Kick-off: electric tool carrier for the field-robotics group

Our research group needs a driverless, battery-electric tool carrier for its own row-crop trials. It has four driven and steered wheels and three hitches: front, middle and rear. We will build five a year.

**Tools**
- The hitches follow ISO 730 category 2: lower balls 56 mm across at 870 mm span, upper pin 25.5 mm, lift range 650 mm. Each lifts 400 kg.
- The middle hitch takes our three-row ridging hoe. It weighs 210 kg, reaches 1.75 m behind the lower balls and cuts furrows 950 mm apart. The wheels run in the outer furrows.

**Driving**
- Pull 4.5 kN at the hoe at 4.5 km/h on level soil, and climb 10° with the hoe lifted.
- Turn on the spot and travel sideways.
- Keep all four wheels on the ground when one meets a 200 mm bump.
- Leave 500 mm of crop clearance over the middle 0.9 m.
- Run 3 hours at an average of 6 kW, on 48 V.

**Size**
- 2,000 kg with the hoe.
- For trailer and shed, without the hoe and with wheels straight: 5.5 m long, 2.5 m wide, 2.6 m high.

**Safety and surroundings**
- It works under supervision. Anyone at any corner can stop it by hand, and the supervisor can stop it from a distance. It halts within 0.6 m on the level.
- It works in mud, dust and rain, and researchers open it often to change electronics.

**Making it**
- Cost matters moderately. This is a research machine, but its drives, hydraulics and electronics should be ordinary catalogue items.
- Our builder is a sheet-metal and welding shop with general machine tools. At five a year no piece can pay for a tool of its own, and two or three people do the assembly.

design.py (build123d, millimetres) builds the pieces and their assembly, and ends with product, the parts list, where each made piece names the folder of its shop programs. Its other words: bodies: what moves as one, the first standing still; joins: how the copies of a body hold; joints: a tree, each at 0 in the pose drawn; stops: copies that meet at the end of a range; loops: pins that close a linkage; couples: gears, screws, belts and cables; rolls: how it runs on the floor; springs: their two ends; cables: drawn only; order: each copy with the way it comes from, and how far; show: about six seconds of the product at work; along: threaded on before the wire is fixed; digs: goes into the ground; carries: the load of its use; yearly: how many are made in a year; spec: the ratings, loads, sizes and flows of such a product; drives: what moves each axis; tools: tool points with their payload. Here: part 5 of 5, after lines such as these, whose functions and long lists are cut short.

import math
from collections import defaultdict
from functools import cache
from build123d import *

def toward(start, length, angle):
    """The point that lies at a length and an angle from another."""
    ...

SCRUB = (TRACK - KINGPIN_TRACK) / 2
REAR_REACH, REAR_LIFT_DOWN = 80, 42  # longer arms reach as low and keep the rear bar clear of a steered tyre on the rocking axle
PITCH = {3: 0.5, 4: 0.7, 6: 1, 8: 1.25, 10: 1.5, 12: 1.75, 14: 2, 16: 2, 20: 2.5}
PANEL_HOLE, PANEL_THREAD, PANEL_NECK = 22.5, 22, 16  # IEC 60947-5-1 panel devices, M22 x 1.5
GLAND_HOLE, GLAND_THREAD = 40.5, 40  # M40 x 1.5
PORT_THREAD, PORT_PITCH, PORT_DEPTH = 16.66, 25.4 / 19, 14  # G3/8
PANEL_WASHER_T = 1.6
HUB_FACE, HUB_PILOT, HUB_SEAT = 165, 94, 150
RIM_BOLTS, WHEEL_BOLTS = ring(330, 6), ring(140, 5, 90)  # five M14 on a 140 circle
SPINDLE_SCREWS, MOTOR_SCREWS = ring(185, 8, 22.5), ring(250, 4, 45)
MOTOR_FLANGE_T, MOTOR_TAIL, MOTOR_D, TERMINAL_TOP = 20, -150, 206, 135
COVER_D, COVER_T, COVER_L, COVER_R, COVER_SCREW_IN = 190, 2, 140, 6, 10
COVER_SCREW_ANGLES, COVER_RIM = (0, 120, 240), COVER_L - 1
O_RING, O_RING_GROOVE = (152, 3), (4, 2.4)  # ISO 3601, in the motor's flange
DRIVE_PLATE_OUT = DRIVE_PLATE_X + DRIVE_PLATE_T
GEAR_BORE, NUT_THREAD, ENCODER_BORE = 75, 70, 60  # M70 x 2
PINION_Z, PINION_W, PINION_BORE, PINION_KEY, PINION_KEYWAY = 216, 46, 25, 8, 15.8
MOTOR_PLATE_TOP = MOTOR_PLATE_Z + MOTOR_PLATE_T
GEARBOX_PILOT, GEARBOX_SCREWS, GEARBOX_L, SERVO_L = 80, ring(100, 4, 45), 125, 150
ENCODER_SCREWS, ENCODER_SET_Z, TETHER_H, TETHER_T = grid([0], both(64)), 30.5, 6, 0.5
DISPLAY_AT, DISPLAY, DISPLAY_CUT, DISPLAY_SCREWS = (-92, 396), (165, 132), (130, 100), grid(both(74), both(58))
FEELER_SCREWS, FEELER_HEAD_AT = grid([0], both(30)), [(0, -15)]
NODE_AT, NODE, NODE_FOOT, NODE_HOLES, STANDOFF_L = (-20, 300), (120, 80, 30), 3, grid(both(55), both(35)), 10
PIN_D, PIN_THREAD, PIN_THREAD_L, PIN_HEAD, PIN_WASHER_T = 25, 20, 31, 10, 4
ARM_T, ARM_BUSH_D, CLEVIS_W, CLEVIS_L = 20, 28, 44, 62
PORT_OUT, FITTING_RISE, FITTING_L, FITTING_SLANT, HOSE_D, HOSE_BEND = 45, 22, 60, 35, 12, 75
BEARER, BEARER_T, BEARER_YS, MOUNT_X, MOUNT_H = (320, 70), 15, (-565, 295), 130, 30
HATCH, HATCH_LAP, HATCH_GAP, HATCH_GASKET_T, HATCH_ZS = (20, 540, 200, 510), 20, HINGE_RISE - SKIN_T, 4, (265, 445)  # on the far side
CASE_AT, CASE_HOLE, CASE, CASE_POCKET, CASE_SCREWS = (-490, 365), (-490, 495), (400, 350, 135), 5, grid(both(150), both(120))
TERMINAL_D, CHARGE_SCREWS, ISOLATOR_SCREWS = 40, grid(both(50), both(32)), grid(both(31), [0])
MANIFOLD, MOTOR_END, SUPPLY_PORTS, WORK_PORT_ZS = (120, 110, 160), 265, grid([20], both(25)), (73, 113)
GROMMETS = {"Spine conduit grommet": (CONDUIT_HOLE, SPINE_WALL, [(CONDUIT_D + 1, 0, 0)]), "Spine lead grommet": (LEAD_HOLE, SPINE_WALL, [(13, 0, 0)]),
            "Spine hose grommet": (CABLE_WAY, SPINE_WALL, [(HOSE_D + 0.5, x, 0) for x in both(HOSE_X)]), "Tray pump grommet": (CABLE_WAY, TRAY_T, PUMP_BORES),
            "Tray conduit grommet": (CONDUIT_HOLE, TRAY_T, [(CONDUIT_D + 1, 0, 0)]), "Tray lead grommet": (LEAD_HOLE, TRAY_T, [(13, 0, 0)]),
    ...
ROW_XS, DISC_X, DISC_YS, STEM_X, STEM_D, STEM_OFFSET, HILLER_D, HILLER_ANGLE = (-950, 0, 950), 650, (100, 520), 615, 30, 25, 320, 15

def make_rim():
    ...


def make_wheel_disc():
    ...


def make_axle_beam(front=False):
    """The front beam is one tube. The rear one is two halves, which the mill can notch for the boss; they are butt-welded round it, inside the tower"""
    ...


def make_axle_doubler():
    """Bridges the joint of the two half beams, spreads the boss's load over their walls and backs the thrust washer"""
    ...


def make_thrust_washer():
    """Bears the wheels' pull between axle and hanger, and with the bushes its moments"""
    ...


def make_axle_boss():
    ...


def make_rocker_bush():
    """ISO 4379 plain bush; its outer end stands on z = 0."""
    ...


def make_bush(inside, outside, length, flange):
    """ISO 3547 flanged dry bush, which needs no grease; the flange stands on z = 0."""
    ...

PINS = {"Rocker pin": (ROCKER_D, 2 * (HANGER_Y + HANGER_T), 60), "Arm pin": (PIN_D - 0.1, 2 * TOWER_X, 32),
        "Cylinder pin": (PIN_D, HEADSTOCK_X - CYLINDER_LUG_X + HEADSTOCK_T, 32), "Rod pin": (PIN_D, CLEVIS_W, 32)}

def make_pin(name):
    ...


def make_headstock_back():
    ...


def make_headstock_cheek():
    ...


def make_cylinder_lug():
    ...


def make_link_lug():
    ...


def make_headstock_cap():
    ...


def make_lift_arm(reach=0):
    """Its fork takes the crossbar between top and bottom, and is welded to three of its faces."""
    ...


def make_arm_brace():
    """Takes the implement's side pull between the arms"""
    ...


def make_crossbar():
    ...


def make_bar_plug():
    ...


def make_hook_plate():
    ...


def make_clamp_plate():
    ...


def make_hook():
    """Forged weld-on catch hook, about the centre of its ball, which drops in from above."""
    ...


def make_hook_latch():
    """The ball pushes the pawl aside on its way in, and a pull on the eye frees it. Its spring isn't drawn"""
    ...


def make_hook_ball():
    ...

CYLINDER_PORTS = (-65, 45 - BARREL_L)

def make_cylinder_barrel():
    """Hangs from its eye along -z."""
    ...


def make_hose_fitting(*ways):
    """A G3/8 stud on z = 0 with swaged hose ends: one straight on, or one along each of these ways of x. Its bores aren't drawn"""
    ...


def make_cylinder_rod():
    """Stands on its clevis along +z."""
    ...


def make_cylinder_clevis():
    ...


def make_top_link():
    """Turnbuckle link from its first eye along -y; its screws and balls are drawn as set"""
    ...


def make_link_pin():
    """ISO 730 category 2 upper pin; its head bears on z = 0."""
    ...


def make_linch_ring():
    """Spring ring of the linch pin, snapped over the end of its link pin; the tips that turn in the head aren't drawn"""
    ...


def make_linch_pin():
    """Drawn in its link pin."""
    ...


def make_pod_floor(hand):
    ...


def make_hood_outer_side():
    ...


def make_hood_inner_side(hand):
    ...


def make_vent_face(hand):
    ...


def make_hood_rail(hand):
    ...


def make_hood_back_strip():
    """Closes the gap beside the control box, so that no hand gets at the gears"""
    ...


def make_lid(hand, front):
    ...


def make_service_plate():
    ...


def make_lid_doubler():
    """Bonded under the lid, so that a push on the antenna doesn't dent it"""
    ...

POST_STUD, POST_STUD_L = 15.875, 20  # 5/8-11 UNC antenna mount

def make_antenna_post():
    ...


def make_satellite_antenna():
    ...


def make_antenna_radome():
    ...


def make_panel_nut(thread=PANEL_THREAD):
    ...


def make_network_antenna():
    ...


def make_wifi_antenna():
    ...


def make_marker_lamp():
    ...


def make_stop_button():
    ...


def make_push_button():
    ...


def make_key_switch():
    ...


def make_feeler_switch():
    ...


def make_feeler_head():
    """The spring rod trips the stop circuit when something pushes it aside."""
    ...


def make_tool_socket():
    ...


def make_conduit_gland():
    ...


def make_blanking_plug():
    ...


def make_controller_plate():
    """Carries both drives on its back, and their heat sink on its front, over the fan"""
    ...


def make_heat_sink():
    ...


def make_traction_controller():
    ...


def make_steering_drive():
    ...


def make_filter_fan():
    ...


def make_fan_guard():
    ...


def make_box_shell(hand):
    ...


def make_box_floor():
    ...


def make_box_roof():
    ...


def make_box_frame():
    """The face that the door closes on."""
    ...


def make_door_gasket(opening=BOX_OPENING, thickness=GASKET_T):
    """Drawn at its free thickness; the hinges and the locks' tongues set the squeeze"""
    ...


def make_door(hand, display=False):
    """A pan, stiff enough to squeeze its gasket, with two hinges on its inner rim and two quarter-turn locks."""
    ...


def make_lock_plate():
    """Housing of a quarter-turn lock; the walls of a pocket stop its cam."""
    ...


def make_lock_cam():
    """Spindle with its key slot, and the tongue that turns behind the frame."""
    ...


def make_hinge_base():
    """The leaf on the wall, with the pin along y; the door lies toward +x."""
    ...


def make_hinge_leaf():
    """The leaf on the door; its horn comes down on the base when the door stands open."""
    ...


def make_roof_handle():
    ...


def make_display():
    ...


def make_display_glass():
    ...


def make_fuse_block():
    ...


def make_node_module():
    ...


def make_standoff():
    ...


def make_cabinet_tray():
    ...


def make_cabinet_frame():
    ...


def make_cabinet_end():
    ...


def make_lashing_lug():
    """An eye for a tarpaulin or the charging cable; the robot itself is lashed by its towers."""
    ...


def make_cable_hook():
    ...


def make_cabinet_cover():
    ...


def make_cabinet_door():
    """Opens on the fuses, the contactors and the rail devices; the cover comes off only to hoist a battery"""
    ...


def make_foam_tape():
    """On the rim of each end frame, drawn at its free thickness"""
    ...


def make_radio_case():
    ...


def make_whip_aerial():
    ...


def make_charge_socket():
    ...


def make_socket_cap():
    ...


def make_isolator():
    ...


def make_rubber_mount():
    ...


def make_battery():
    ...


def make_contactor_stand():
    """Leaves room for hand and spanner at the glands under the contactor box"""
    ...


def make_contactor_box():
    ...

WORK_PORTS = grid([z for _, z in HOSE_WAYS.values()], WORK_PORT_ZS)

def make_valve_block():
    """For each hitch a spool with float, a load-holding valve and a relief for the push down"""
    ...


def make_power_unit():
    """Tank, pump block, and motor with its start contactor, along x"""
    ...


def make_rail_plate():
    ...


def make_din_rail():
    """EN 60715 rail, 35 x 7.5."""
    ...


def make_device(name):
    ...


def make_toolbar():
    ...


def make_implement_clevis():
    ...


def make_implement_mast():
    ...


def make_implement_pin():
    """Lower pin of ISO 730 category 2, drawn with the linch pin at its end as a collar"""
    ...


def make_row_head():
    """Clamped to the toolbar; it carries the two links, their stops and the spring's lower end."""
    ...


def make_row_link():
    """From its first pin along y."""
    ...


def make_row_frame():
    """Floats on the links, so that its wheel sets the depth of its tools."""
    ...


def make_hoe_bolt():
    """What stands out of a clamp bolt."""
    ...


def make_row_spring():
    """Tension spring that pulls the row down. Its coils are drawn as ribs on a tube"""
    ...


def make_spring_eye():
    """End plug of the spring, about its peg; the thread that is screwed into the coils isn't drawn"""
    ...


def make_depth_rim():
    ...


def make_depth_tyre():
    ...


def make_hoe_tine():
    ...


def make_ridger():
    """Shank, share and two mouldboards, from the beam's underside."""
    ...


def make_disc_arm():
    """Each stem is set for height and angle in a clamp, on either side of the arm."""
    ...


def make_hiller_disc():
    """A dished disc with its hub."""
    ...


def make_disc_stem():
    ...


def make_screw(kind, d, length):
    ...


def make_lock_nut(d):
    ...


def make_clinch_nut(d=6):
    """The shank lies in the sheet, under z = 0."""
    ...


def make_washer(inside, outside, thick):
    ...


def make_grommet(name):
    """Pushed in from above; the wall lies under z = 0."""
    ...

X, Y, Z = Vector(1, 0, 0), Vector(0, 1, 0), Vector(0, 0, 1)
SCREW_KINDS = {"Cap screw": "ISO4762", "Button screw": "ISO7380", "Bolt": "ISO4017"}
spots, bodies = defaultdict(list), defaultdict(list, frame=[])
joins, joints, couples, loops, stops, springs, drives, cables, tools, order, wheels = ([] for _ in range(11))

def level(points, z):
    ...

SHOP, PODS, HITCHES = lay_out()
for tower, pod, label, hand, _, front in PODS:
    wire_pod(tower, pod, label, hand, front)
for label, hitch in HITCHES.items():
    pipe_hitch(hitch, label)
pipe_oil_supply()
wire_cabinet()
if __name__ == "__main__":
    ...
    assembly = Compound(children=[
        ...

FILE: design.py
        *[at * make_rim() for at in spots["Rim"]],  # Rim
        *[at * make_wheel_disc() for at in spots["Wheel disc"]],  # Wheel disc
        *[at * make_pod_floor(-1) for at in spots["Pod floor B"]],  # Pod floor B
        *[at * make_axle_beam() for at in spots["Axle beam"]],  # Axle beam
        *[at * make_axle_boss() for at in spots["Axle boss"]],  # Axle boss
        *[at * make_axle_doubler() for at in spots["Axle doubler"]],  # Axle doubler
        *[at * make_rocker_bush() for at in spots["Rocker bush"]],  # Rocker bush
        *[at * make_thrust_washer() for at in spots["Thrust washer"]],  # Thrust washer

        *[at * make_pin("Rocker pin") for at in spots["Rocker pin"]],  # Rocker pin
        *[at * make_washer(22, 60, PIN_WASHER_T) for at in spots["Large washer"]],  # Large washer
        *[at * make_headstock_back() for at in spots["Headstock back"]],  # Headstock back
        *[at * make_link_lug() for at in spots["Link lug"]],  # Link lug
        *[at * make_cylinder_lug() for at in spots["Cylinder lug"]],  # Cylinder lug
        *[at * make_headstock_cheek() for at in spots["Headstock cheek"]],  # Headstock cheek
        *[at * make_headstock_cap() for at in spots["Headstock cap"]],  # Headstock cap
        *[at * make_washer(13, 24, 2.5) for at in spots["Washer"]],  # Washer
        *[at * make_crossbar() for at in spots["Crossbar"]],  # Crossbar
        *[at * make_lift_arm() for at in spots["Lift arm"]],  # Lift arm
        *[at * make_arm_brace() for at in spots["Arm brace"]],  # Arm brace
        *[at * make_bush(PIN_D, ARM_BUSH_D, ARM_T, 35) for at in spots["Arm bush"]],  # Arm bush
        *[at * make_bar_plug() for at in spots["Bar plug"]],  # Bar plug
        *[at * make_hook_plate() for at in spots["Hook plate"]],  # Hook plate
        *[at * make_hook() for at in spots["Hook"]],  # Hook
        *[at * make_hook_latch() for at in spots["Hook latch"]],  # Hook latch
        *[at * make_clamp_plate() for at in spots["Clamp plate"]],  # Clamp plate
        *[at * make_pin("Arm pin") for at in spots["Arm pin"]],  # Arm pin
        *[at * make_washer(21, 37, PIN_WASHER_T) for at in spots["Pin washer"]],  # Pin washer
        *[at * make_link_pin() for at in spots["Link pin"]],  # Link pin
        *[at * make_linch_pin() for at in spots["Linch pin"]],  # Linch pin
        *[at * make_linch_ring() for at in spots["Linch ring"]],  # Linch ring
        *[at * make_top_link() for at in spots["Top link"]],  # Top link
        *[at * make_cylinder_barrel() for at in spots["Cylinder barrel"]],  # Cylinder barrel
        *[at * make_cylinder_rod() for at in spots["Cylinder rod"]],  # Cylinder rod
        *[at * make_cylinder_clevis() for at in spots["Cylinder clevis"]],  # Cylinder clevis
        *[at * make_hose_fitting(1, -1) for at in spots["Hose tee"]],  # Hose tee
        *[at * make_pin("Cylinder pin") for at in spots["Cylinder pin"]],  # Cylinder pin
        *[at * make_pin("Rod pin") for at in spots["Rod pin"]],  # Rod pin
        *[at * make_hose_fitting(1) for at in spots["Hose elbow"]],  # Hose elbow
        *[at * make_lift_arm(REAR_REACH) for at in spots["Rear lift arm"]],  # Rear lift arm
        *[at * make_filter_fan() for at in spots["Filter fan"]],  # Filter fan
        *[at * make_fan_guard() for at in spots["Fan guard"]],  # Fan guard
        *[at * make_controller_plate() for at in spots["Controller plate"]],  # Controller plate
        *[at * make_traction_controller() for at in spots["Traction controller"]],  # Traction controller
        *[at * make_steering_drive() for at in spots["Steering drive"]],  # Steering drive
        *[at * make_heat_sink() for at in spots["Heat sink"]],  # Heat sink
        *[at * make_box_shell(1) for at in spots["Box shell A"]],  # Box shell A
        *[at * make_box_floor() for at in spots["Box floor"]],  # Box floor
        *[at * make_box_frame() for at in spots["Box frame"]],  # Box frame
        *[at * make_box_roof() for at in spots["Box roof"]],  # Box roof
        *[at * make_standoff() for at in spots["Standoff"]],  # Standoff
        *[at * make_node_module() for at in spots["Node module"]],  # Node module
        *[at * make_grommet("Front power seal") for at in spots["Front power seal"]],  # Front power seal
        *[at * make_grommet("Signal seal") for at in spots["Signal seal"]],  # Signal seal
        *[at * make_stop_button() for at in spots["Stop button"]],  # Stop button
        *[at * make_panel_nut() for at in spots["Panel nut"]],  # Panel nut
        *[at * make_marker_lamp() for at in spots["Marker lamp"]],  # Marker lamp
        *[at * make_feeler_switch() for at in spots["Feeler switch"]],  # Feeler switch
        *[at * make_feeler_head() for at in spots["Feeler head"]],  # Feeler head
        *[at * make_tool_socket() for at in spots["Tool socket"]],  # Tool socket
        *[at * make_blanking_plug() for at in spots["Blanking plug"]],  # Blanking plug
        *[at * make_conduit_gland() for at in spots["Conduit gland"]],  # Conduit gland
        *[at * make_panel_nut(GLAND_THREAD) for at in spots["Gland nut"]],  # Gland nut
        *[at * make_fuse_block() for at in spots["Fuse block"]],  # Fuse block
        *[at * make_vent_face(1) for at in spots["Vent face A"]],  # Vent face A
        *[at * make_hood_outer_side() for at in spots["Hood outer side"]],  # Hood outer side
        *[at * make_hood_inner_side(1) for at in spots["Hood inner side A"]],  # Hood inner side A
        *[at * make_hood_rail(1) for at in spots["Hood rail A"]],  # Hood rail A
        *[at * make_hood_back_strip() for at in spots["Hood back strip"]],  # Hood back strip
        *[at * make_service_plate() for at in spots["Service plate"]],  # Service plate
        *[at * make_washer(6.4, 18, PANEL_WASHER_T) for at in spots["Panel washer"]],  # Panel washer
        *[at * make_lid(1, True) for at in spots["Front lid A"]],  # Front lid A
        *[at * make_grommet("Lid grommet") for at in spots["Lid grommet"]],  # Lid grommet
        *[at * make_lid_doubler() for at in spots["Lid doubler"]],  # Lid doubler
        *[at * make_antenna_post() for at in spots["Antenna post"]],  # Antenna post
        *[at * make_satellite_antenna() for at in spots["Satellite antenna"]],  # Satellite antenna
        *[at * make_antenna_radome() for at in spots["Antenna radome"]],  # Antenna radome
        *[at * make_network_antenna() for at in spots["Network antenna"]],  # Network antenna
        *[at * make_door_gasket() for at in spots["Door gasket"]],  # Door gasket
        *[at * make_door(1) for at in spots["Door A"]],  # Door A
        *[at * make_clinch_nut(4) for at in spots["Small clinch nut"]],  # Small clinch nut
        *[at * make_hinge_base() for at in spots["Hinge base"]],  # Hinge base
        *[at * make_hinge_leaf() for at in spots["Hinge leaf"]],  # Hinge leaf
        *[at * make_lock_cam() for at in spots["Lock cam"]],  # Lock cam
        *[at * make_lock_plate() for at in spots["Lock plate"]],  # Lock plate
        *[at * make_box_shell(-1) for at in spots["Box shell B"]],  # Box shell B
        *[at * make_vent_face(-1) for at in spots["Vent face B"]],  # Vent face B
        *[at * make_hood_inner_side(-1) for at in spots["Hood inner side B"]],  # Hood inner side B
        *[at * make_hood_rail(-1) for at in spots["Hood rail B"]],  # Hood rail B
        *[at * make_lid(-1, True) for at in spots["Front lid B"]],  # Front lid B
        *[at * make_wifi_antenna() for at in spots["Wifi antenna"]],  # Wifi antenna
        *[at * make_door(-1) for at in spots["Door B"]],  # Door B
        *[at * make_roof_handle() for at in spots["Roof handle"]],  # Roof handle
        *[at * make_grommet("Rear power seal") for at in spots["Rear power seal"]],  # Rear power seal
        *[at * make_lid(1, False) for at in spots["Rear lid A"]],  # Rear lid A
        *[at * make_door(1, True) for at in spots["Display door"]],  # Display door
        *[at * make_display() for at in spots["Display"]],  # Display
        *[at * make_display_glass() for at in spots["Display glass"]],  # Display glass
        *[at * make_push_button() for at in spots["Black button"]],  # Black button
        *[at * make_push_button() for at in spots["Start button"]],  # Start button
        *[at * make_key_switch() for at in spots["Key switch"]],  # Key switch
        *[at * make_lid(-1, False) for at in spots["Rear lid B"]],  # Rear lid B
        *[at * make_cabinet_tray() for at in spots["Cabinet tray"]],  # Cabinet tray
        *[at * make_cabinet_frame() for at in spots["Cabinet frame"]],  # Cabinet frame
        *[at * make_cable_hook() for at in spots["Cable hook"]],  # Cable hook
        *[at * make_foam_tape() for at in spots["Foam tape"]],  # Foam tape
        *[at * make_grommet("Tray conduit grommet") for at in spots["Tray conduit grommet"]],  # Tray conduit grommet
        *[at * make_grommet("Tray lead grommet") for at in spots["Tray lead grommet"]],  # Tray lead grommet
        *[at * make_grommet("Tray pump grommet") for at in spots["Tray pump grommet"]],  # Tray pump grommet
        *[at * make_rubber_mount() for at in spots["Rubber mount"]],  # Rubber mount
        *[at * make_charge_socket() for at in spots["Charge socket"]],  # Charge socket
        *[at * make_socket_cap() for at in spots["Socket cap"]],  # Socket cap
        *[at * make_isolator() for at in spots["Isolator"]],  # Isolator
        *[at * make_battery() for at in spots["Battery"]],  # Battery
        *[at * make_contactor_stand() for at in spots["Contactor stand"]],  # Contactor stand
        *[at * make_contactor_box() for at in spots["Contactor box"]],  # Contactor box
        *[at * make_rail_plate() for at in spots["Rail plate"]],  # Rail plate
        *[at * make_grommet("Rack grommet") for at in spots["Rack grommet"]],  # Rack grommet
        *[at * make_din_rail() for at in spots["Din rail"]],  # Din rail
        *[at * make_device("Converter 24 V") for at in spots["Converter 24 V"]],  # Converter 24 V
        *[at * make_device("Converter 12 V") for at in spots["Converter 12 V"]],  # Converter 12 V
        *[at * make_device("Safety relay") for at in spots["Safety relay"]],  # Safety relay
        *[at * make_device("Controller") for at in spots["Controller"]],  # Controller
        *[at * make_device("Computer") for at in spots["Computer"]],  # Computer
        *[at * make_device("Satellite receiver") for at in spots["Satellite receiver"]],  # Satellite receiver
        *[at * make_device("Router") for at in spots["Router"]],  # Router
        *[at * make_cabinet_cover() for at in spots["Cabinet cover"]],  # Cabinet cover
        *[at * make_grommet("Cover grommet") for at in spots["Cover grommet"]],  # Cover grommet
        *[at * make_radio_case() for at in spots["Radio case"]],  # Radio case
        *[at * make_whip_aerial() for at in spots["Whip aerial"]],  # Whip aerial
        *[at * make_door_gasket(HATCH, HATCH_GASKET_T) for at in spots["Cabinet gasket"]],  # Cabinet gasket
        *[at * make_cabinet_door() for at in spots["Cabinet door"]],  # Cabinet door
        *[at * make_cabinet_end() for at in spots["Cabinet end"]],  # Cabinet end
        *[at * make_lashing_lug() for at in spots["Lashing lug"]],  # Lashing lug
        *[at * make_valve_block() for at in spots["Valve block"]],  # Valve block
        *[at * make_power_unit() for at in spots["Power unit"]],  # Power unit
        *[at * make_hose_fitting() for at in spots["Hose end"]],  # Hose end
        *[at * make_toolbar() for at in spots["Toolbar"]],  # Toolbar
        *[at * make_implement_mast() for at in spots["Implement mast"]],  # Implement mast
        *[at * make_implement_clevis() for at in spots["Implement clevis"]],  # Implement clevis
        *[at * make_implement_pin() for at in spots["Implement pin"]],  # Implement pin
        *[at * make_hook_ball() for at in spots["Hook ball"]],  # Hook ball
        *[at * make_row_head() for at in spots["Row head"]],  # Row head
        *[at * make_hoe_bolt() for at in spots["Hoe bolt"]],  # Hoe bolt
        *[at * make_row_link() for at in spots["Row link"]],  # Row link
        *[at * make_row_spring() for at in spots["Row spring"]],  # Row spring
        *[at * make_spring_eye() for at in spots["Spring eye"]],  # Spring eye
        *[at * make_row_frame() for at in spots["Row frame"]],  # Row frame
        *[at * make_ridger() for at in spots["Ridger"]],  # Ridger
        *[at * make_depth_rim() for at in spots["Depth rim"]],  # Depth rim
        *[at * make_depth_tyre() for at in spots["Depth tyre"]],  # Depth tyre
        *[at * make_hoe_tine() for at in spots["Hoe tine"]],  # Hoe tine
        *[at * make_disc_arm() for at in spots["Disc arm"]],  # Disc arm
        *[at * make_hiller_disc() for at in spots["Hiller disc"]],  # Hiller disc
        *[at * make_disc_stem() for at in spots["Disc stem"]],  # Disc stem
        *[at * make_screw("ISO4017", 12, 25) for at in spots["Bolt M12x25"]],  # Bolt M12x25
        *[at * make_screw("ISO4017", 12, 85) for at in spots["Bolt M12x85"]],  # Bolt M12x85
        *[at * make_screw("ISO7380", 10, 16) for at in spots["Button screw M10x16"]],  # Button screw M10x16
        *[at * make_screw("ISO7380", 10, 20) for at in spots["Button screw M10x20"]],  # Button screw M10x20
        *[at * make_screw("ISO7380", 4, 10) for at in spots["Button screw M4x10"]],  # Button screw M4x10
        *[at * make_screw("ISO7380", 4, 8) for at in spots["Button screw M4x8"]],  # Button screw M4x8
        *[at * make_screw("ISO7380", 6, 10) for at in spots["Button screw M6x10"]],  # Button screw M6x10
        *[at * make_screw("ISO7380", 6, 12) for at in spots["Button screw M6x12"]],  # Button screw M6x12
        *[at * make_screw("ISO7380", 6, 16) for at in spots["Button screw M6x16"]],  # Button screw M6x16
        *[at * make_screw("ISO7380", 6, 8) for at in spots["Button screw M6x8"]],  # Button screw M6x8
        *[at * make_screw("ISO7380", 8, 16) for at in spots["Button screw M8x16"]],  # Button screw M8x16
        *[at * make_screw("ISO7380", 8, 20) for at in spots["Button screw M8x20"]],  # Button screw M8x20
        *[at * make_screw("ISO4762", 10, 25) for at in spots["Cap screw M10x25"]],  # Cap screw M10x25
        *[at * make_screw("ISO4762", 10, 35) for at in spots["Cap screw M10x35"]],  # Cap screw M10x35
        *[at * make_screw("ISO4762", 12, 120) for at in spots["Cap screw M12x120"]],  # Cap screw M12x120
        *[at * make_screw("ISO4762", 12, 180) for at in spots["Cap screw M12x180"]],  # Cap screw M12x180
        *[at * make_screw("ISO4762", 12, 20) for at in spots["Cap screw M12x20"]],  # Cap screw M12x20
        *[at * make_screw("ISO4762", 12, 35) for at in spots["Cap screw M12x35"]],  # Cap screw M12x35
        *[at * make_screw("ISO4762", 3, 8) for at in spots["Cap screw M3x8"]],  # Cap screw M3x8
        *[at * make_screw("ISO4762", 4, 30) for at in spots["Cap screw M4x30"]],  # Cap screw M4x30
        *[at * make_screw("ISO4762", 6, 16) for at in spots["Cap screw M6x16"]],  # Cap screw M6x16
        *[at * make_screw("ISO4762", 6, 20) for at in spots["Cap screw M6x20"]],  # Cap screw M6x20
        *[at * make_screw("ISO4762", 8, 20) for at in spots["Cap screw M8x20"]],  # Cap screw M8x20
        *[at * make_screw("ISO4762", 8, 25) for at in spots["Cap screw M8x25"]],  # Cap screw M8x25
        *[at * make_screw("DIN6921", 12, 25) for at in spots["Flange bolt M12x25"]],  # Flange bolt M12x25
        *[at * make_screw("DIN6921", 14, 30) for at in spots["Flange bolt M14x30"]],  # Flange bolt M14x30
        *[at * make_lock_nut(10) for at in spots["Lock nut M10"]],  # Lock nut M10
        *[at * make_lock_nut(20) for at in spots["Lock nut M20"]],  # Lock nut M20
        *[at * make_lock_nut(6) for at in spots["Lock nut M6"]],  # Lock nut M6
        *[at * make_lock_nut(8) for at in spots["Lock nut M8"]],  # Lock nut M8
    ])


# ================================================================ product
WHITE, GREEN, LIME, RED = "#f1efe8 paint", "#6fbe34 paint", "#a3d422 paint", "#e0300e paint"
S235, S355, DC01, STAINLESS, C45, CRMO, ALUMINIUM = "mild steel S235", "structural steel S355", "steel DC01", "stainless steel 304", "steel C45", "alloy steel 42CrMo4", "aluminium 5052-H32"
MADE = [
    (S355, GREEN, ["Spine", "Cabinet bearer", "Pump pad", "Front axle beam", "Axle beam", "Beam spacer", "Axle boss", "Axle doubler", "Lower corner plate",
                   "Upper corner plate", "Corner side", "Corner end", "Cabinet tray", "Cable hook"]),
    (S355, WHITE, ["Front tower side", "Tower side", "Tower end", "Tower top", "Axle hanger", "Hanger tie", "Leg head", "Leg cheek", "Drive plate", "Inner skirt", "Outer skirt",
                   "Headstock back", "Headstock cheek", "Cylinder lug", "Link lug", "Headstock cap", "Lift arm", "Rear lift arm", "Arm brace", "Crossbar"]),
    (S235, WHITE, ["Leg web", "Leg chin", "Lead guard"]),
    (S355, "steel", ["Bearing spacer"]),
    ("phosphor bronze", "bronze", ["Thrust washer"]),
    (S355, LIME, ["Hook plate", "Clamp plate"]),
    (S355, "black paint", ["Wheel disc"]),
    (S235, "zinc steel", ["Motor plate", "Gear case", "Pillar"]),
    (C45, "zinc steel", ["Bearing housing"]),
    (CRMO, "zinc steel", [*PINS]),
    (CRMO, "blackened steel", ["Kingpin", "Steering wheel", "Steering pinion"]),
    (S235, GREEN, ["Pod floor A", "Pod floor B", "Hood outer side", "Hood inner side A", "Hood inner side B", "Vent face A", "Vent face B", "Hood rail A", "Hood rail B",
                   "Hood back strip", "Cabinet frame", "Cabinet door", "Lashing lug"]),
    (S235, LIME, ["Box floor", "Box frame"]),
    (DC01, LIME, ["Box shell A", "Box shell B", "Box roof", "Door A", "Door B", "Display door"]),
    (STAINLESS, "stainless steel", ["Front lid A", "Front lid B", "Rear lid A", "Rear lid B", "Service plate", "Antenna post", "Lid doubler", "Corner shim",
                                    "Cabinet cover", "Cabinet end"]),
    (ALUMINIUM, "aluminium", ["Brake cover", "Controller plate", "Rail plate", "Contactor stand"]),
    ("rubber EPDM", "black rubber", ["Spine bulkhead"]),
    ("foam", "black rubber", ["Door gasket", "Cabinet gasket"]),
]


def bought(name, finish, grams, threads=(), material=None):
    return {"bought": name, "finish": finish, "grams": grams, **({"threads": list(threads)} if threads else {}), **({"material": material} if material else {})}


def tapped(d, points, start, end, pitch=None, male=False):
    return [{"male": male, "d": d, "pitch": pitch or PITCH[d], "from": [x, y, start], "to": [x, y, end]} for x, y in points]


def ports(mouths, way):
    return [{"male": False, "d": PORT_THREAD, "pitch": PORT_PITCH, "from": list(at), "to": list(Vector(at) + way * PORT_DEPTH)} for at in mouths]


AXIS = [(0, 0)]
STUD = tapped(PORT_THREAD, AXIS, 0, 2 - PORT_DEPTH, PORT_PITCH, True)
NECK = tapped(PANEL_THREAD, AXIS, 0, -PANEL_NECK, 1.5, True)
COVER_TAPS = [{"male": False, "d": 6, "pitch": 1, "from": [*toward((0, 0), COVER_D / 2 - COVER_T, a), MOTOR_TAIL - COVER_SCREW_IN],
               "to": [*toward((0, 0), COVER_D / 2 - COVER_T - 14, a), MOTOR_TAIL - COVER_SCREW_IN]} for a in COVER_SCREW_ANGLES]
WHEEL = "wheel 5.5 x 18 with lug tyre 800 x 200"
HUB = "two-stage planetary wheel gearbox 60:1, 1500 N m, with sealed main bearings"
MOTOR = "induction motor 48 V 3 kW with 24 V spring-applied brake 24 N m, 100-pulse encoder and 150 mm pilot"
SERVO = "servo motor 48 V 750 W, IP65, with holding brake and planetary gearbox 80:1, 350 N m, with output bearings for 12 kN"
TAPER = "taper roller bearing 32016 X, 80 x 125 x 29"
ENCODER = "hollow-shaft absolute encoder 24 V, CANopen, bore 60, with set-screw hub and spring tether"
CYLINDER = "double-acting hydraulic cylinder 50/30 x 325, 160 bar, with position sensor"
HOOK = "weld-on lower link catch hook with sprung latch, category 2"
LINCH = "linch pin 11 with spring clip"
HINGE = "enclosure hinge with weld-on leaf and 90 degree stop"
LOCK = "sealed quarter-turn lock with friction ring, plate 45 x 62"
GNSS = "multi-band satellite antenna, 5/8-11 mount"
HMI = "touch display 4.3 inch 24 V 5 W"
CHARGE = "charging socket 48 V 63 A with cap"
FEELER = "safety limit switch with spring rod 24 V, two channels"
HOE = "three-row ridging hoe on sprung parallelograms, with disc hillers, pins and balls, category 2"
BOUGHT = {
    "Tyre": bought(WHEEL, "#3b3533 rubber", 19000, material="rubber"),
    "Rim": bought(WHEEL, "black paint", 12000, tapped(12, RIM_BOLTS, HUB_FACE - SCRUB, HUB_FACE - SCRUB - 14)),
    "Hub spindle": bought(HUB, "dark grey paint", 9500, tapped(12, SPINDLE_SCREWS, DRIVE_PLATE_OUT, DRIVE_PLATE_OUT + 16)),
    "Hub case": bought(HUB, "dark grey paint", 14000, tapped(14, WHEEL_BOLTS, HUB_FACE, HUB_FACE - 23)),
    "Hub sun": bought(HUB, "steel", 1000),
    "Wheel motor stator": bought(MOTOR, "aluminium", 17000, COVER_TAPS),
    "Wheel motor rotor": bought(MOTOR, "steel", 9000),
    "Wheel brake": bought(MOTOR, "blackened steel", 4500),
    "Wheel encoder": bought(MOTOR, "black plastic", 200),
    "O-ring": {"bought": "ORING {}x{}".format(*O_RING), "finish": "black rubber", "material": "rubber NBR"},
    **{f"Flange bolt M{d}x{length}": bought(f"hexagon flange bolt DIN 6921 M{d} x {length}, 10.9", "zinc steel", grams, tapped(d, AXIS, 0, -length, male=True))
       for d, length, grams in ((12, 25, 44), (14, 30, 69))},
    "Bearing cup": bought(TAPER, "steel", 400),
    "Bearing cone": bought(TAPER, "steel", 870),
    "Lip seal": bought("rotary shaft seal 100 x 125 x 12, NBR", "black rubber", 70, material="rubber NBR"),
    "Top seal": bought("rotary shaft seal 60 x 75 x 8, NBR", "black rubber", 20, material="rubber NBR"),
    "Case tape": bought("self-adhesive closed-cell EPDM foam tape 6 x 3", "black rubber", 3, material="foam"),
    "Grease nipple": bought("grease nipple DIN 71412 A, M10", "zinc steel", 8, tapped(10, AXIS, 0, -6, male=True)),
    "Kingpin plug": bought("slit 4-way cable plug for a 45 bore", "black rubber", 25, material="rubber EPDM"),
    "Kingpin bush": bought("cable bush 34 for a 45 bore", "black rubber", 14, material="rubber EPDM"),
    "Gear key": bought("parallel key DIN 6885 A 20 x 12 x 50", "steel", 85),
    "Kingpin nut": bought("self-locking slotted nut KMK 14, M70 x 2", "steel", 380, tapped(NUT_THREAD, AXIS, 0, 18, 2)),
    "Steering gearbox": bought(SERVO, "aluminium", 4500, tapped(10, GEARBOX_SCREWS, 0, 18)),
    "Gearbox output": bought(SERVO, "steel", 2200, tapped(10, AXIS, PINION_Z + 1 - MOTOR_PLATE_TOP, PINION_Z + 25 - MOTOR_PLATE_TOP)),
    "Servo stator": bought(SERVO, "black paint", 2800),
    "Servo rotor": bought(SERVO, "steel", 900),
    "Pinion washer": bought("shaft end washer 11 x 34 x 3", "zinc steel", 19),
    "Steering encoder": bought(ENCODER, "aluminium", 450),
    "Encoder tether": {**bought(ENCODER, "stainless steel", 20, material="stainless spring steel 301"), "flexible": True},
    "Encoder ring": bought(ENCODER, "steel", 250, [{"male": False, "d": 4, "pitch": PITCH[4], "from": [39, 0, ENCODER_SET_Z], "to": [ENCODER_BORE / 2, 0, ENCODER_SET_Z]}]),
    "Stop spacer": bought("spacer sleeve 13 x 20 x 7", "zinc steel", 10),
    **{name: bought(f"{len(bores)}-way rubber grommet for a {hole} hole in a {wall} wall", "black rubber", 1 + hole // 4, material="rubber EPDM") for name, (hole, wall, bores) in GROMMETS.items()},
    "Foam tape": bought("self-adhesive closed-cell EPDM foam tape 6 x 4", "black rubber", 6, material="foam"),
    "Rocker bush": bought("bronze bush ISO 4379, 50 x 55 x 50, with grease grooves", "bronze", 180, material="phosphor bronze"),
    "Arm bush": bought("flanged bronze-backed dry bush ISO 3547, 25 x 28 x 21.5", "bronze", 27, material="phosphor bronze"),
    "Large washer": bought("washer ISO 7093 M20, 22 x 60 x 4", "zinc steel", 77),
    "Pin washer": bought("hardened washer EN 14399-6 M20, 21 x 37 x 4", "zinc steel", 23),
    "Washer": {"bought": "ISO7089 M12", "finish": "zinc steel"},
    "Panel washer": bought("washer ISO 7093 M6, 6.4 x 18 x 1.6", "stainless steel", 3),
    "Clinch nut": {"bought": "CLINCH M6"},
    "Small clinch nut": {"bought": "CLINCH M4"},
    "Set screw": {"bought": "ISO4026 M4x8"},
    "Bar plug": bought("ribbed plug for 60 x 60 tube", "white plastic", 25, material="LDPE"),
    "Hook": bought(HOOK, LIME, 2600, material=S355),
    "Hook latch": bought(HOOK, "zinc steel", 120),
    "Cylinder barrel": bought(CYLINDER, LIME, 4800, ports([(0, -PORT_OUT, z) for z in CYLINDER_PORTS], Y)),
    "Cylinder rod": bought(CYLINDER, "chrome", 2700),
    "Cylinder clevis": bought(CYLINDER, LIME, 600),
    "Top link": bought("turnbuckle top link 310 to 440, category 2", "zinc steel", 3100),
    "Link pin": bought("top link pin 25.5 x 95, category 2", "zinc steel", 410),
    "Linch pin": bought(LINCH, "zinc steel", 42),
    "Linch ring": bought(LINCH, "zinc steel", 6),
    "Hose tee": bought("adjustable tee G3/8 with hose-burst valve and two swaged hose ends", "zinc steel", 260, STUD),
    "Hose elbow": bought("adjustable elbow G3/8 with swaged hose end", "zinc steel", 160, STUD),
    "Hose end": bought("swivel stud G3/8 with swaged hose end", "zinc steel", 90, STUD),
    "Satellite antenna": bought(GNSS, "#2b2733 plastic", 380, tapped(POST_STUD, AXIS, 0, POST_STUD_L + 2, 25.4 / 11)),
    "Antenna radome": bought(GNSS, "white plastic", 90),
    "Network antenna": bought("5G panel-mount antenna", "white plastic", 450, NECK),
    "Wifi antenna": bought("wifi dome antenna", "white plastic", 120, NECK),
    "Whip aerial": bought("433 MHz whip aerial", "stainless steel", 70, NECK),
    "Panel nut": bought("lock nut M22 x 1.5", "black plastic", 4, tapped(PANEL_THREAD, AXIS, 0, 6, 1.5)),
    "Gland nut": bought("lock nut M40 x 1.5", "black plastic", 9, tapped(GLAND_THREAD, AXIS, 0, 6, 1.5)),
    "Conduit gland": bought("conduit gland M40 x 1.5", "black plastic", 65, tapped(GLAND_THREAD, AXIS, 0, -12, 1.5, True)),
    "Blanking plug": bought("blanking plug M22 x 1.5", "black plastic", 8, NECK),
    "Marker lamp": bought("LED marker lamp 24 V 1 W", "chrome", 40, NECK),
    "Stop button": bought("emergency stop button 24 V, two channels", "#f2502a plastic", 70, NECK),
    "Black button": bought("push button 24 V, black", "black plastic", 35, NECK),
    "Start button": bought("push button 24 V, green", "green plastic", 35, NECK),
    "Key switch": bought("key switch 24 V", "black plastic", 60, NECK),
    "Feeler switch": bought(FEELER, "black plastic", 420, tapped(4, FEELER_SCREWS, 0, 10) + tapped(16, FEELER_HEAD_AT, 42, 24, 1.5)),
    "Feeler head": bought(FEELER, "#2a62c8 plastic", 30, tapped(16, FEELER_HEAD_AT, 42, 26, 1.5, True)),
    "Tool socket": bought("tool socket 48 V 16 A with cap", "#2a62c8 plastic", 110, NECK),
    "Traction controller": bought("induction motor controller 48 V 250 A, IP65, CANopen, with two-channel safe torque off", "black plastic", 2800),
    "Steering drive": bought("servo drive 48 V 40 A, IP65, CANopen, with two-channel safe torque off", "aluminium", 700),
    "Heat sink": bought("finned aluminium heat sink 150 x 270 x 70, 0.12 K/W in the fan's air", "aluminium", 1700, material="aluminium 6063-T6"),
    "Filter fan": bought("filter fan 120 mm 24 V 5 W", "black plastic", 220),
    "Fan guard": bought("stamped finger guard 120 mm", "zinc steel", 65),
    "Lock plate": bought(LOCK, "white plastic", 20),
    "Lock cam": bought(LOCK, "blackened steel", 20),
    "Hinge base": bought(HINGE, "zinc steel", 90),
    "Hinge leaf": bought(HINGE, "zinc steel", 35, material=S235),
    "Roof handle": bought("weld-on bow handle 90 x 33", WHITE, 75, material=S235),
    "Display": bought(HMI, "#b9bcc4 plastic", 520, tapped(4, DISPLAY_SCREWS, 0, 8)),
    "Display glass": bought(HMI, "#3a4258 plastic", 30),
    "Fuse block": bought("fused distribution block 48 V 200 A with 24 V, signal and suppressor diode terminals", "grey plastic", 700),
    "Node module": bought("CANopen relay module 24 V with four 6 A contacts", "black plastic", 300),
    "Standoff": {"bought": f"STANDOFF M3x{STANDOFF_L}"},
    "Radio case": bought("remote control and radio stop receiver 24 V in a weatherproof case", "black plastic", 4200, tapped(6, CASE_SCREWS, 0, 14)),
    "Charge socket": bought(CHARGE, "#23232b plastic", 600, tapped(6, CHARGE_SCREWS, 0, 14)),
    "Socket cap": bought(CHARGE, "#3b48c0 plastic", 50),
    "Isolator": bought("battery isolator 48 V 400 A with lever", "red plastic", 650, tapped(6, ISOLATOR_SCREWS, 0, 13)),
    "Rubber mount": bought("captive fail-safe rubber-metal mount 60 x 30, M10", "black rubber", 190, tapped(10, AXIS, 0, -30, male=True) + tapped(10, AXIS, MOUNT_H, MOUNT_H - 14)),
    "Battery": bought("LiFePO4 battery 48 V 200 Ah with 250 A fuse, management system and thermistors", "dark grey paint", 82000),
    "Contactor box": bought("contactor box 48 V 400 A with main and branch fuses, precharge, two contactors, insulation monitor and signal terminals", "grey plastic", 4800),
    "Valve block": bought("solenoid valve block 24 V, IP67, three sections with float, load holding and 30 bar relief for lowering, G3/8", "aluminium", 8500,
                          ports(level(SUPPLY_PORTS, MANIFOLD[2]), -Z) + ports([(-MANIFOLD[0] / 2, *at) for at in WORK_PORTS], X)),
    "Power unit": bought("hydraulic power unit 48 V 4.5 kW, IP65, with start contactor and thermal switch, 13 l/min, relief valve 160 bar, 4 l tank", "dark grey paint", 19000,
                         ports([(-x, y, MANIFOLD[2]) for x, y in SUPPLY_PORTS], -Z)),
    "Din rail": bought("mounting rail EN 60715 35 x 7.5", "zinc steel", 160),
    "Converter 24 V": bought("DC converter 48 V to 24 V 480 W", "aluminium", 1400),
    "Converter 12 V": bought("DC converter 48 V to 12 V 120 W", "aluminium", 550),
    "Safety relay": bought("safety relay 24 V, two channels, with four 16 A contacts", "yellow plastic", 350),
    "Controller": bought("programmable controller 24 V with CAN and valve outputs", "dark grey plastic", 900),
    "Computer": bought("fanless navigation computer 24 V 40 W with inertial sensor", "black paint", 1800),
    "Satellite receiver": bought("two-antenna RTK receiver 12 V 3 W", "aluminium", 400),
    "Router": bought("5G router 12 V 10 W", "aluminium", 450),
    "Toolbar": bought(HOE, "#5a565c paint", 23000),
    "Implement mast": bought(HOE, RED, 9000),
    "Implement clevis": bought(HOE, RED, 9000),
    "Implement pin": bought(HOE, "zinc steel", 550),
    "Hook ball": bought(HOE, "zinc steel", 450),
    "Row head": bought(HOE, RED, 6000),
    "Row link": bought(HOE, RED, 1200),
    "Row frame": bought(HOE, RED, 13400),
    "Hoe bolt": bought(HOE, "zinc steel", 60),
    "Row spring": bought(HOE, "zinc steel", 700),  # 310 long when free, 10 N/mm
    "Spring eye": bought(HOE, "zinc steel", 100),
    "Depth rim": bought(HOE, RED, 2500),
    "Depth tyre": bought(HOE, "#8f887e rubber", 2000),
    "Hoe tine": bought(HOE, "blackened steel", 1700),
    "Ridger": bought(HOE, "#3c363c paint", 10000),
    "Disc arm": bought(HOE, RED, 4500),
    "Disc stem": bought(HOE, "#1c2030 paint", 2500),
    "Hiller disc": bought(HOE, "#1c2030 paint", 2800),
}
# hexagon bolts and cap screws are class 10.9; every screw in a tapped hole or a clinch nut is set with medium threadlocker
# the bolts that clamp the hooks to the crossbars are tightened to 40 N m only
STANDARD = {name: {"bought": f"{SCREW_KINDS.get(kind, 'ISO7040')} {size}", "finish": "zinc steel"} for name in spots for kind, _, size in [name.rpartition(" ")] if kind in (*SCREW_KINDS, "Lock nut")}
STEERINGS = [drive["joint"] for drive in drives if drive["joint"].endswith("steering")]


def steer(front_left, front_right, rear_right, rear_left):
    return dict(zip(STEERINGS, (front_left, front_right, rear_right, rear_left)))


def rows(lifted):
    """The hoe's rows ride up on their depth wheels."""
    return {f"row {k} float": lifted for k in range(1, len(ROW_XS) + 1)}


product = {
    "name": "Four-wheel-steered electric tool carrier",
    "yearly": 5,
    "pieces": {**{name: {"folder": name.lower().replace(" ", "_"), "material": material, "finish": finish} for material, finish, names in MADE for name in names}, **BOUGHT, **STANDARD},
    "bodies": dict(bodies),
    "joins": joins,  # welds are MAG fillets, and TIG on sheet of 2 mm
    "joints": joints,
    "stops": stops,
    "loops": loops,
    "springs": springs,
    "couples": couples,
    "drives": drives,
    "tools": tools,
    "digs": [f"{piece}-{k}" for piece in ("Ridger", "Hiller disc", "Disc stem", "Hoe tine") for k in range(1, len(spots[piece]) + 1)],
    "rolls": {"along": [0, -1, 0], "wheels": wheels},
    # 48 V, isolated from the frame and watched by an insulation monitor: two batteries in parallel (250 A fuse and 70 mm2 each) > isolator (120 mm2) > 400 A main fuse,
    #     precharge and two contactors in series > a 125 A fuse and a hybrid cable (2 x 35 mm2) for each pod, and a 125 A fuse for the power unit (2 x 35 mm2).
    #     All power leads are rated for 125 C. The controller holds the sum to 400 A.
    # 48 V in each pod, 105 A with every load at its rating and 180 A for 10 s, which the slow fuse passes: fuse block > traction controller (74 A rated, limited to 135 A,
    #     2 x 25 mm2) > wheel motor (3 x 16 mm2 through the kingpin); > steering drive (15 A rated, 30 A peak, 25 A fuse, 2 x 4 mm2) > servo; > tool socket (16 A fuse).
    #     The charging socket has its own 63 A fuse.
    # 24 V, 20 A, from its converter, ahead of the contactors: controller, computer, safety relay, valve solenoids, the pump's start contactor, radio stop receiver, and
    #     through the hybrid cables the node modules (3 A each) and the display. The hybrid cables also hold CAN, the stop channels, both enable lines, the switched
    #     brake supply and the lines of the door's buttons.
    # 12 V, 10 A, from its converter: satellite receiver and router. Their antenna leads run in the front hybrid cables, with couplers at each end.
    # Node module: its contacts switch the wheel brake (1.7 A), the steering brake (0.5 A), the fan and the marker lamps; it passes 24 V and CAN to the steering encoder.
    # Signal terminals of the fuse block: join the stop channels, and pass CAN, the two enable lines for safe torque off and the brake lines to the drives' plugs.
    #     From there the brake lines loop into the motor leads.
    # Wheel encoder > traction controller, in the brake lead. Servo feedback > steering drive, in the servo's cable. One sensor lead runs from each hitch to the controller.
    # Stop: four buttons, four feeler switches and the radio stop in series, two channels > safety relay, which opens both enable lines, the brake supply and the
    #     contactors' coils at once. Suppressor diodes in the fuse blocks' terminals empty the brake coils, so all eight brakes should close in 60 ms and the laden robot stop from 1.5 m/s in 0.45 m on the level; the stopping test must show both.
    # Oil, 160 bar: the controller starts the pump only while a hitch is lifted or pushed down; its thermal switch lies in the start contactor's coil lead.
    #     Power unit > valve block > two hoses through the spine to each hitch's tees > both ends of both cylinders. Without current the block holds the hitches;
    #     in float it opens both hoses to the tank. The hoses have swivel ends, and the tees shut if a hose bursts.
    # Cables end on their units; their plugs and lugs aren't drawn, nor the plugs that part the two leads to the cabinet's cover
    "cables": cables,
    "order": order,
    "show": [
        {"move": {"middle lift": -27, "front lift": -35, "rear lift": -30, **rows(12)}, "seconds": 1.2},
        {"move": {"roll": 1500}, "seconds": 2, "steady": True},
        {"move": {"middle lift": 0, "front lift": 0, "rear lift": 0, **rows(0)}, "seconds": 1},
        {"move": steer(-65, 65, -65, 65), "seconds": 1.2},
        {"move": steer(45, 45, 45, 45), "seconds": 1.2},
        {"move": steer(0, 0, 0, 0), "seconds": 0.8},
    ],
    "carries": [{"on": [tool["on"]], "newtons": 4000} for tool in tools[::2]],
    "spec": {"grams": 2000000, "volts": 48, "watts": 6000, "run_hours": 3},
}
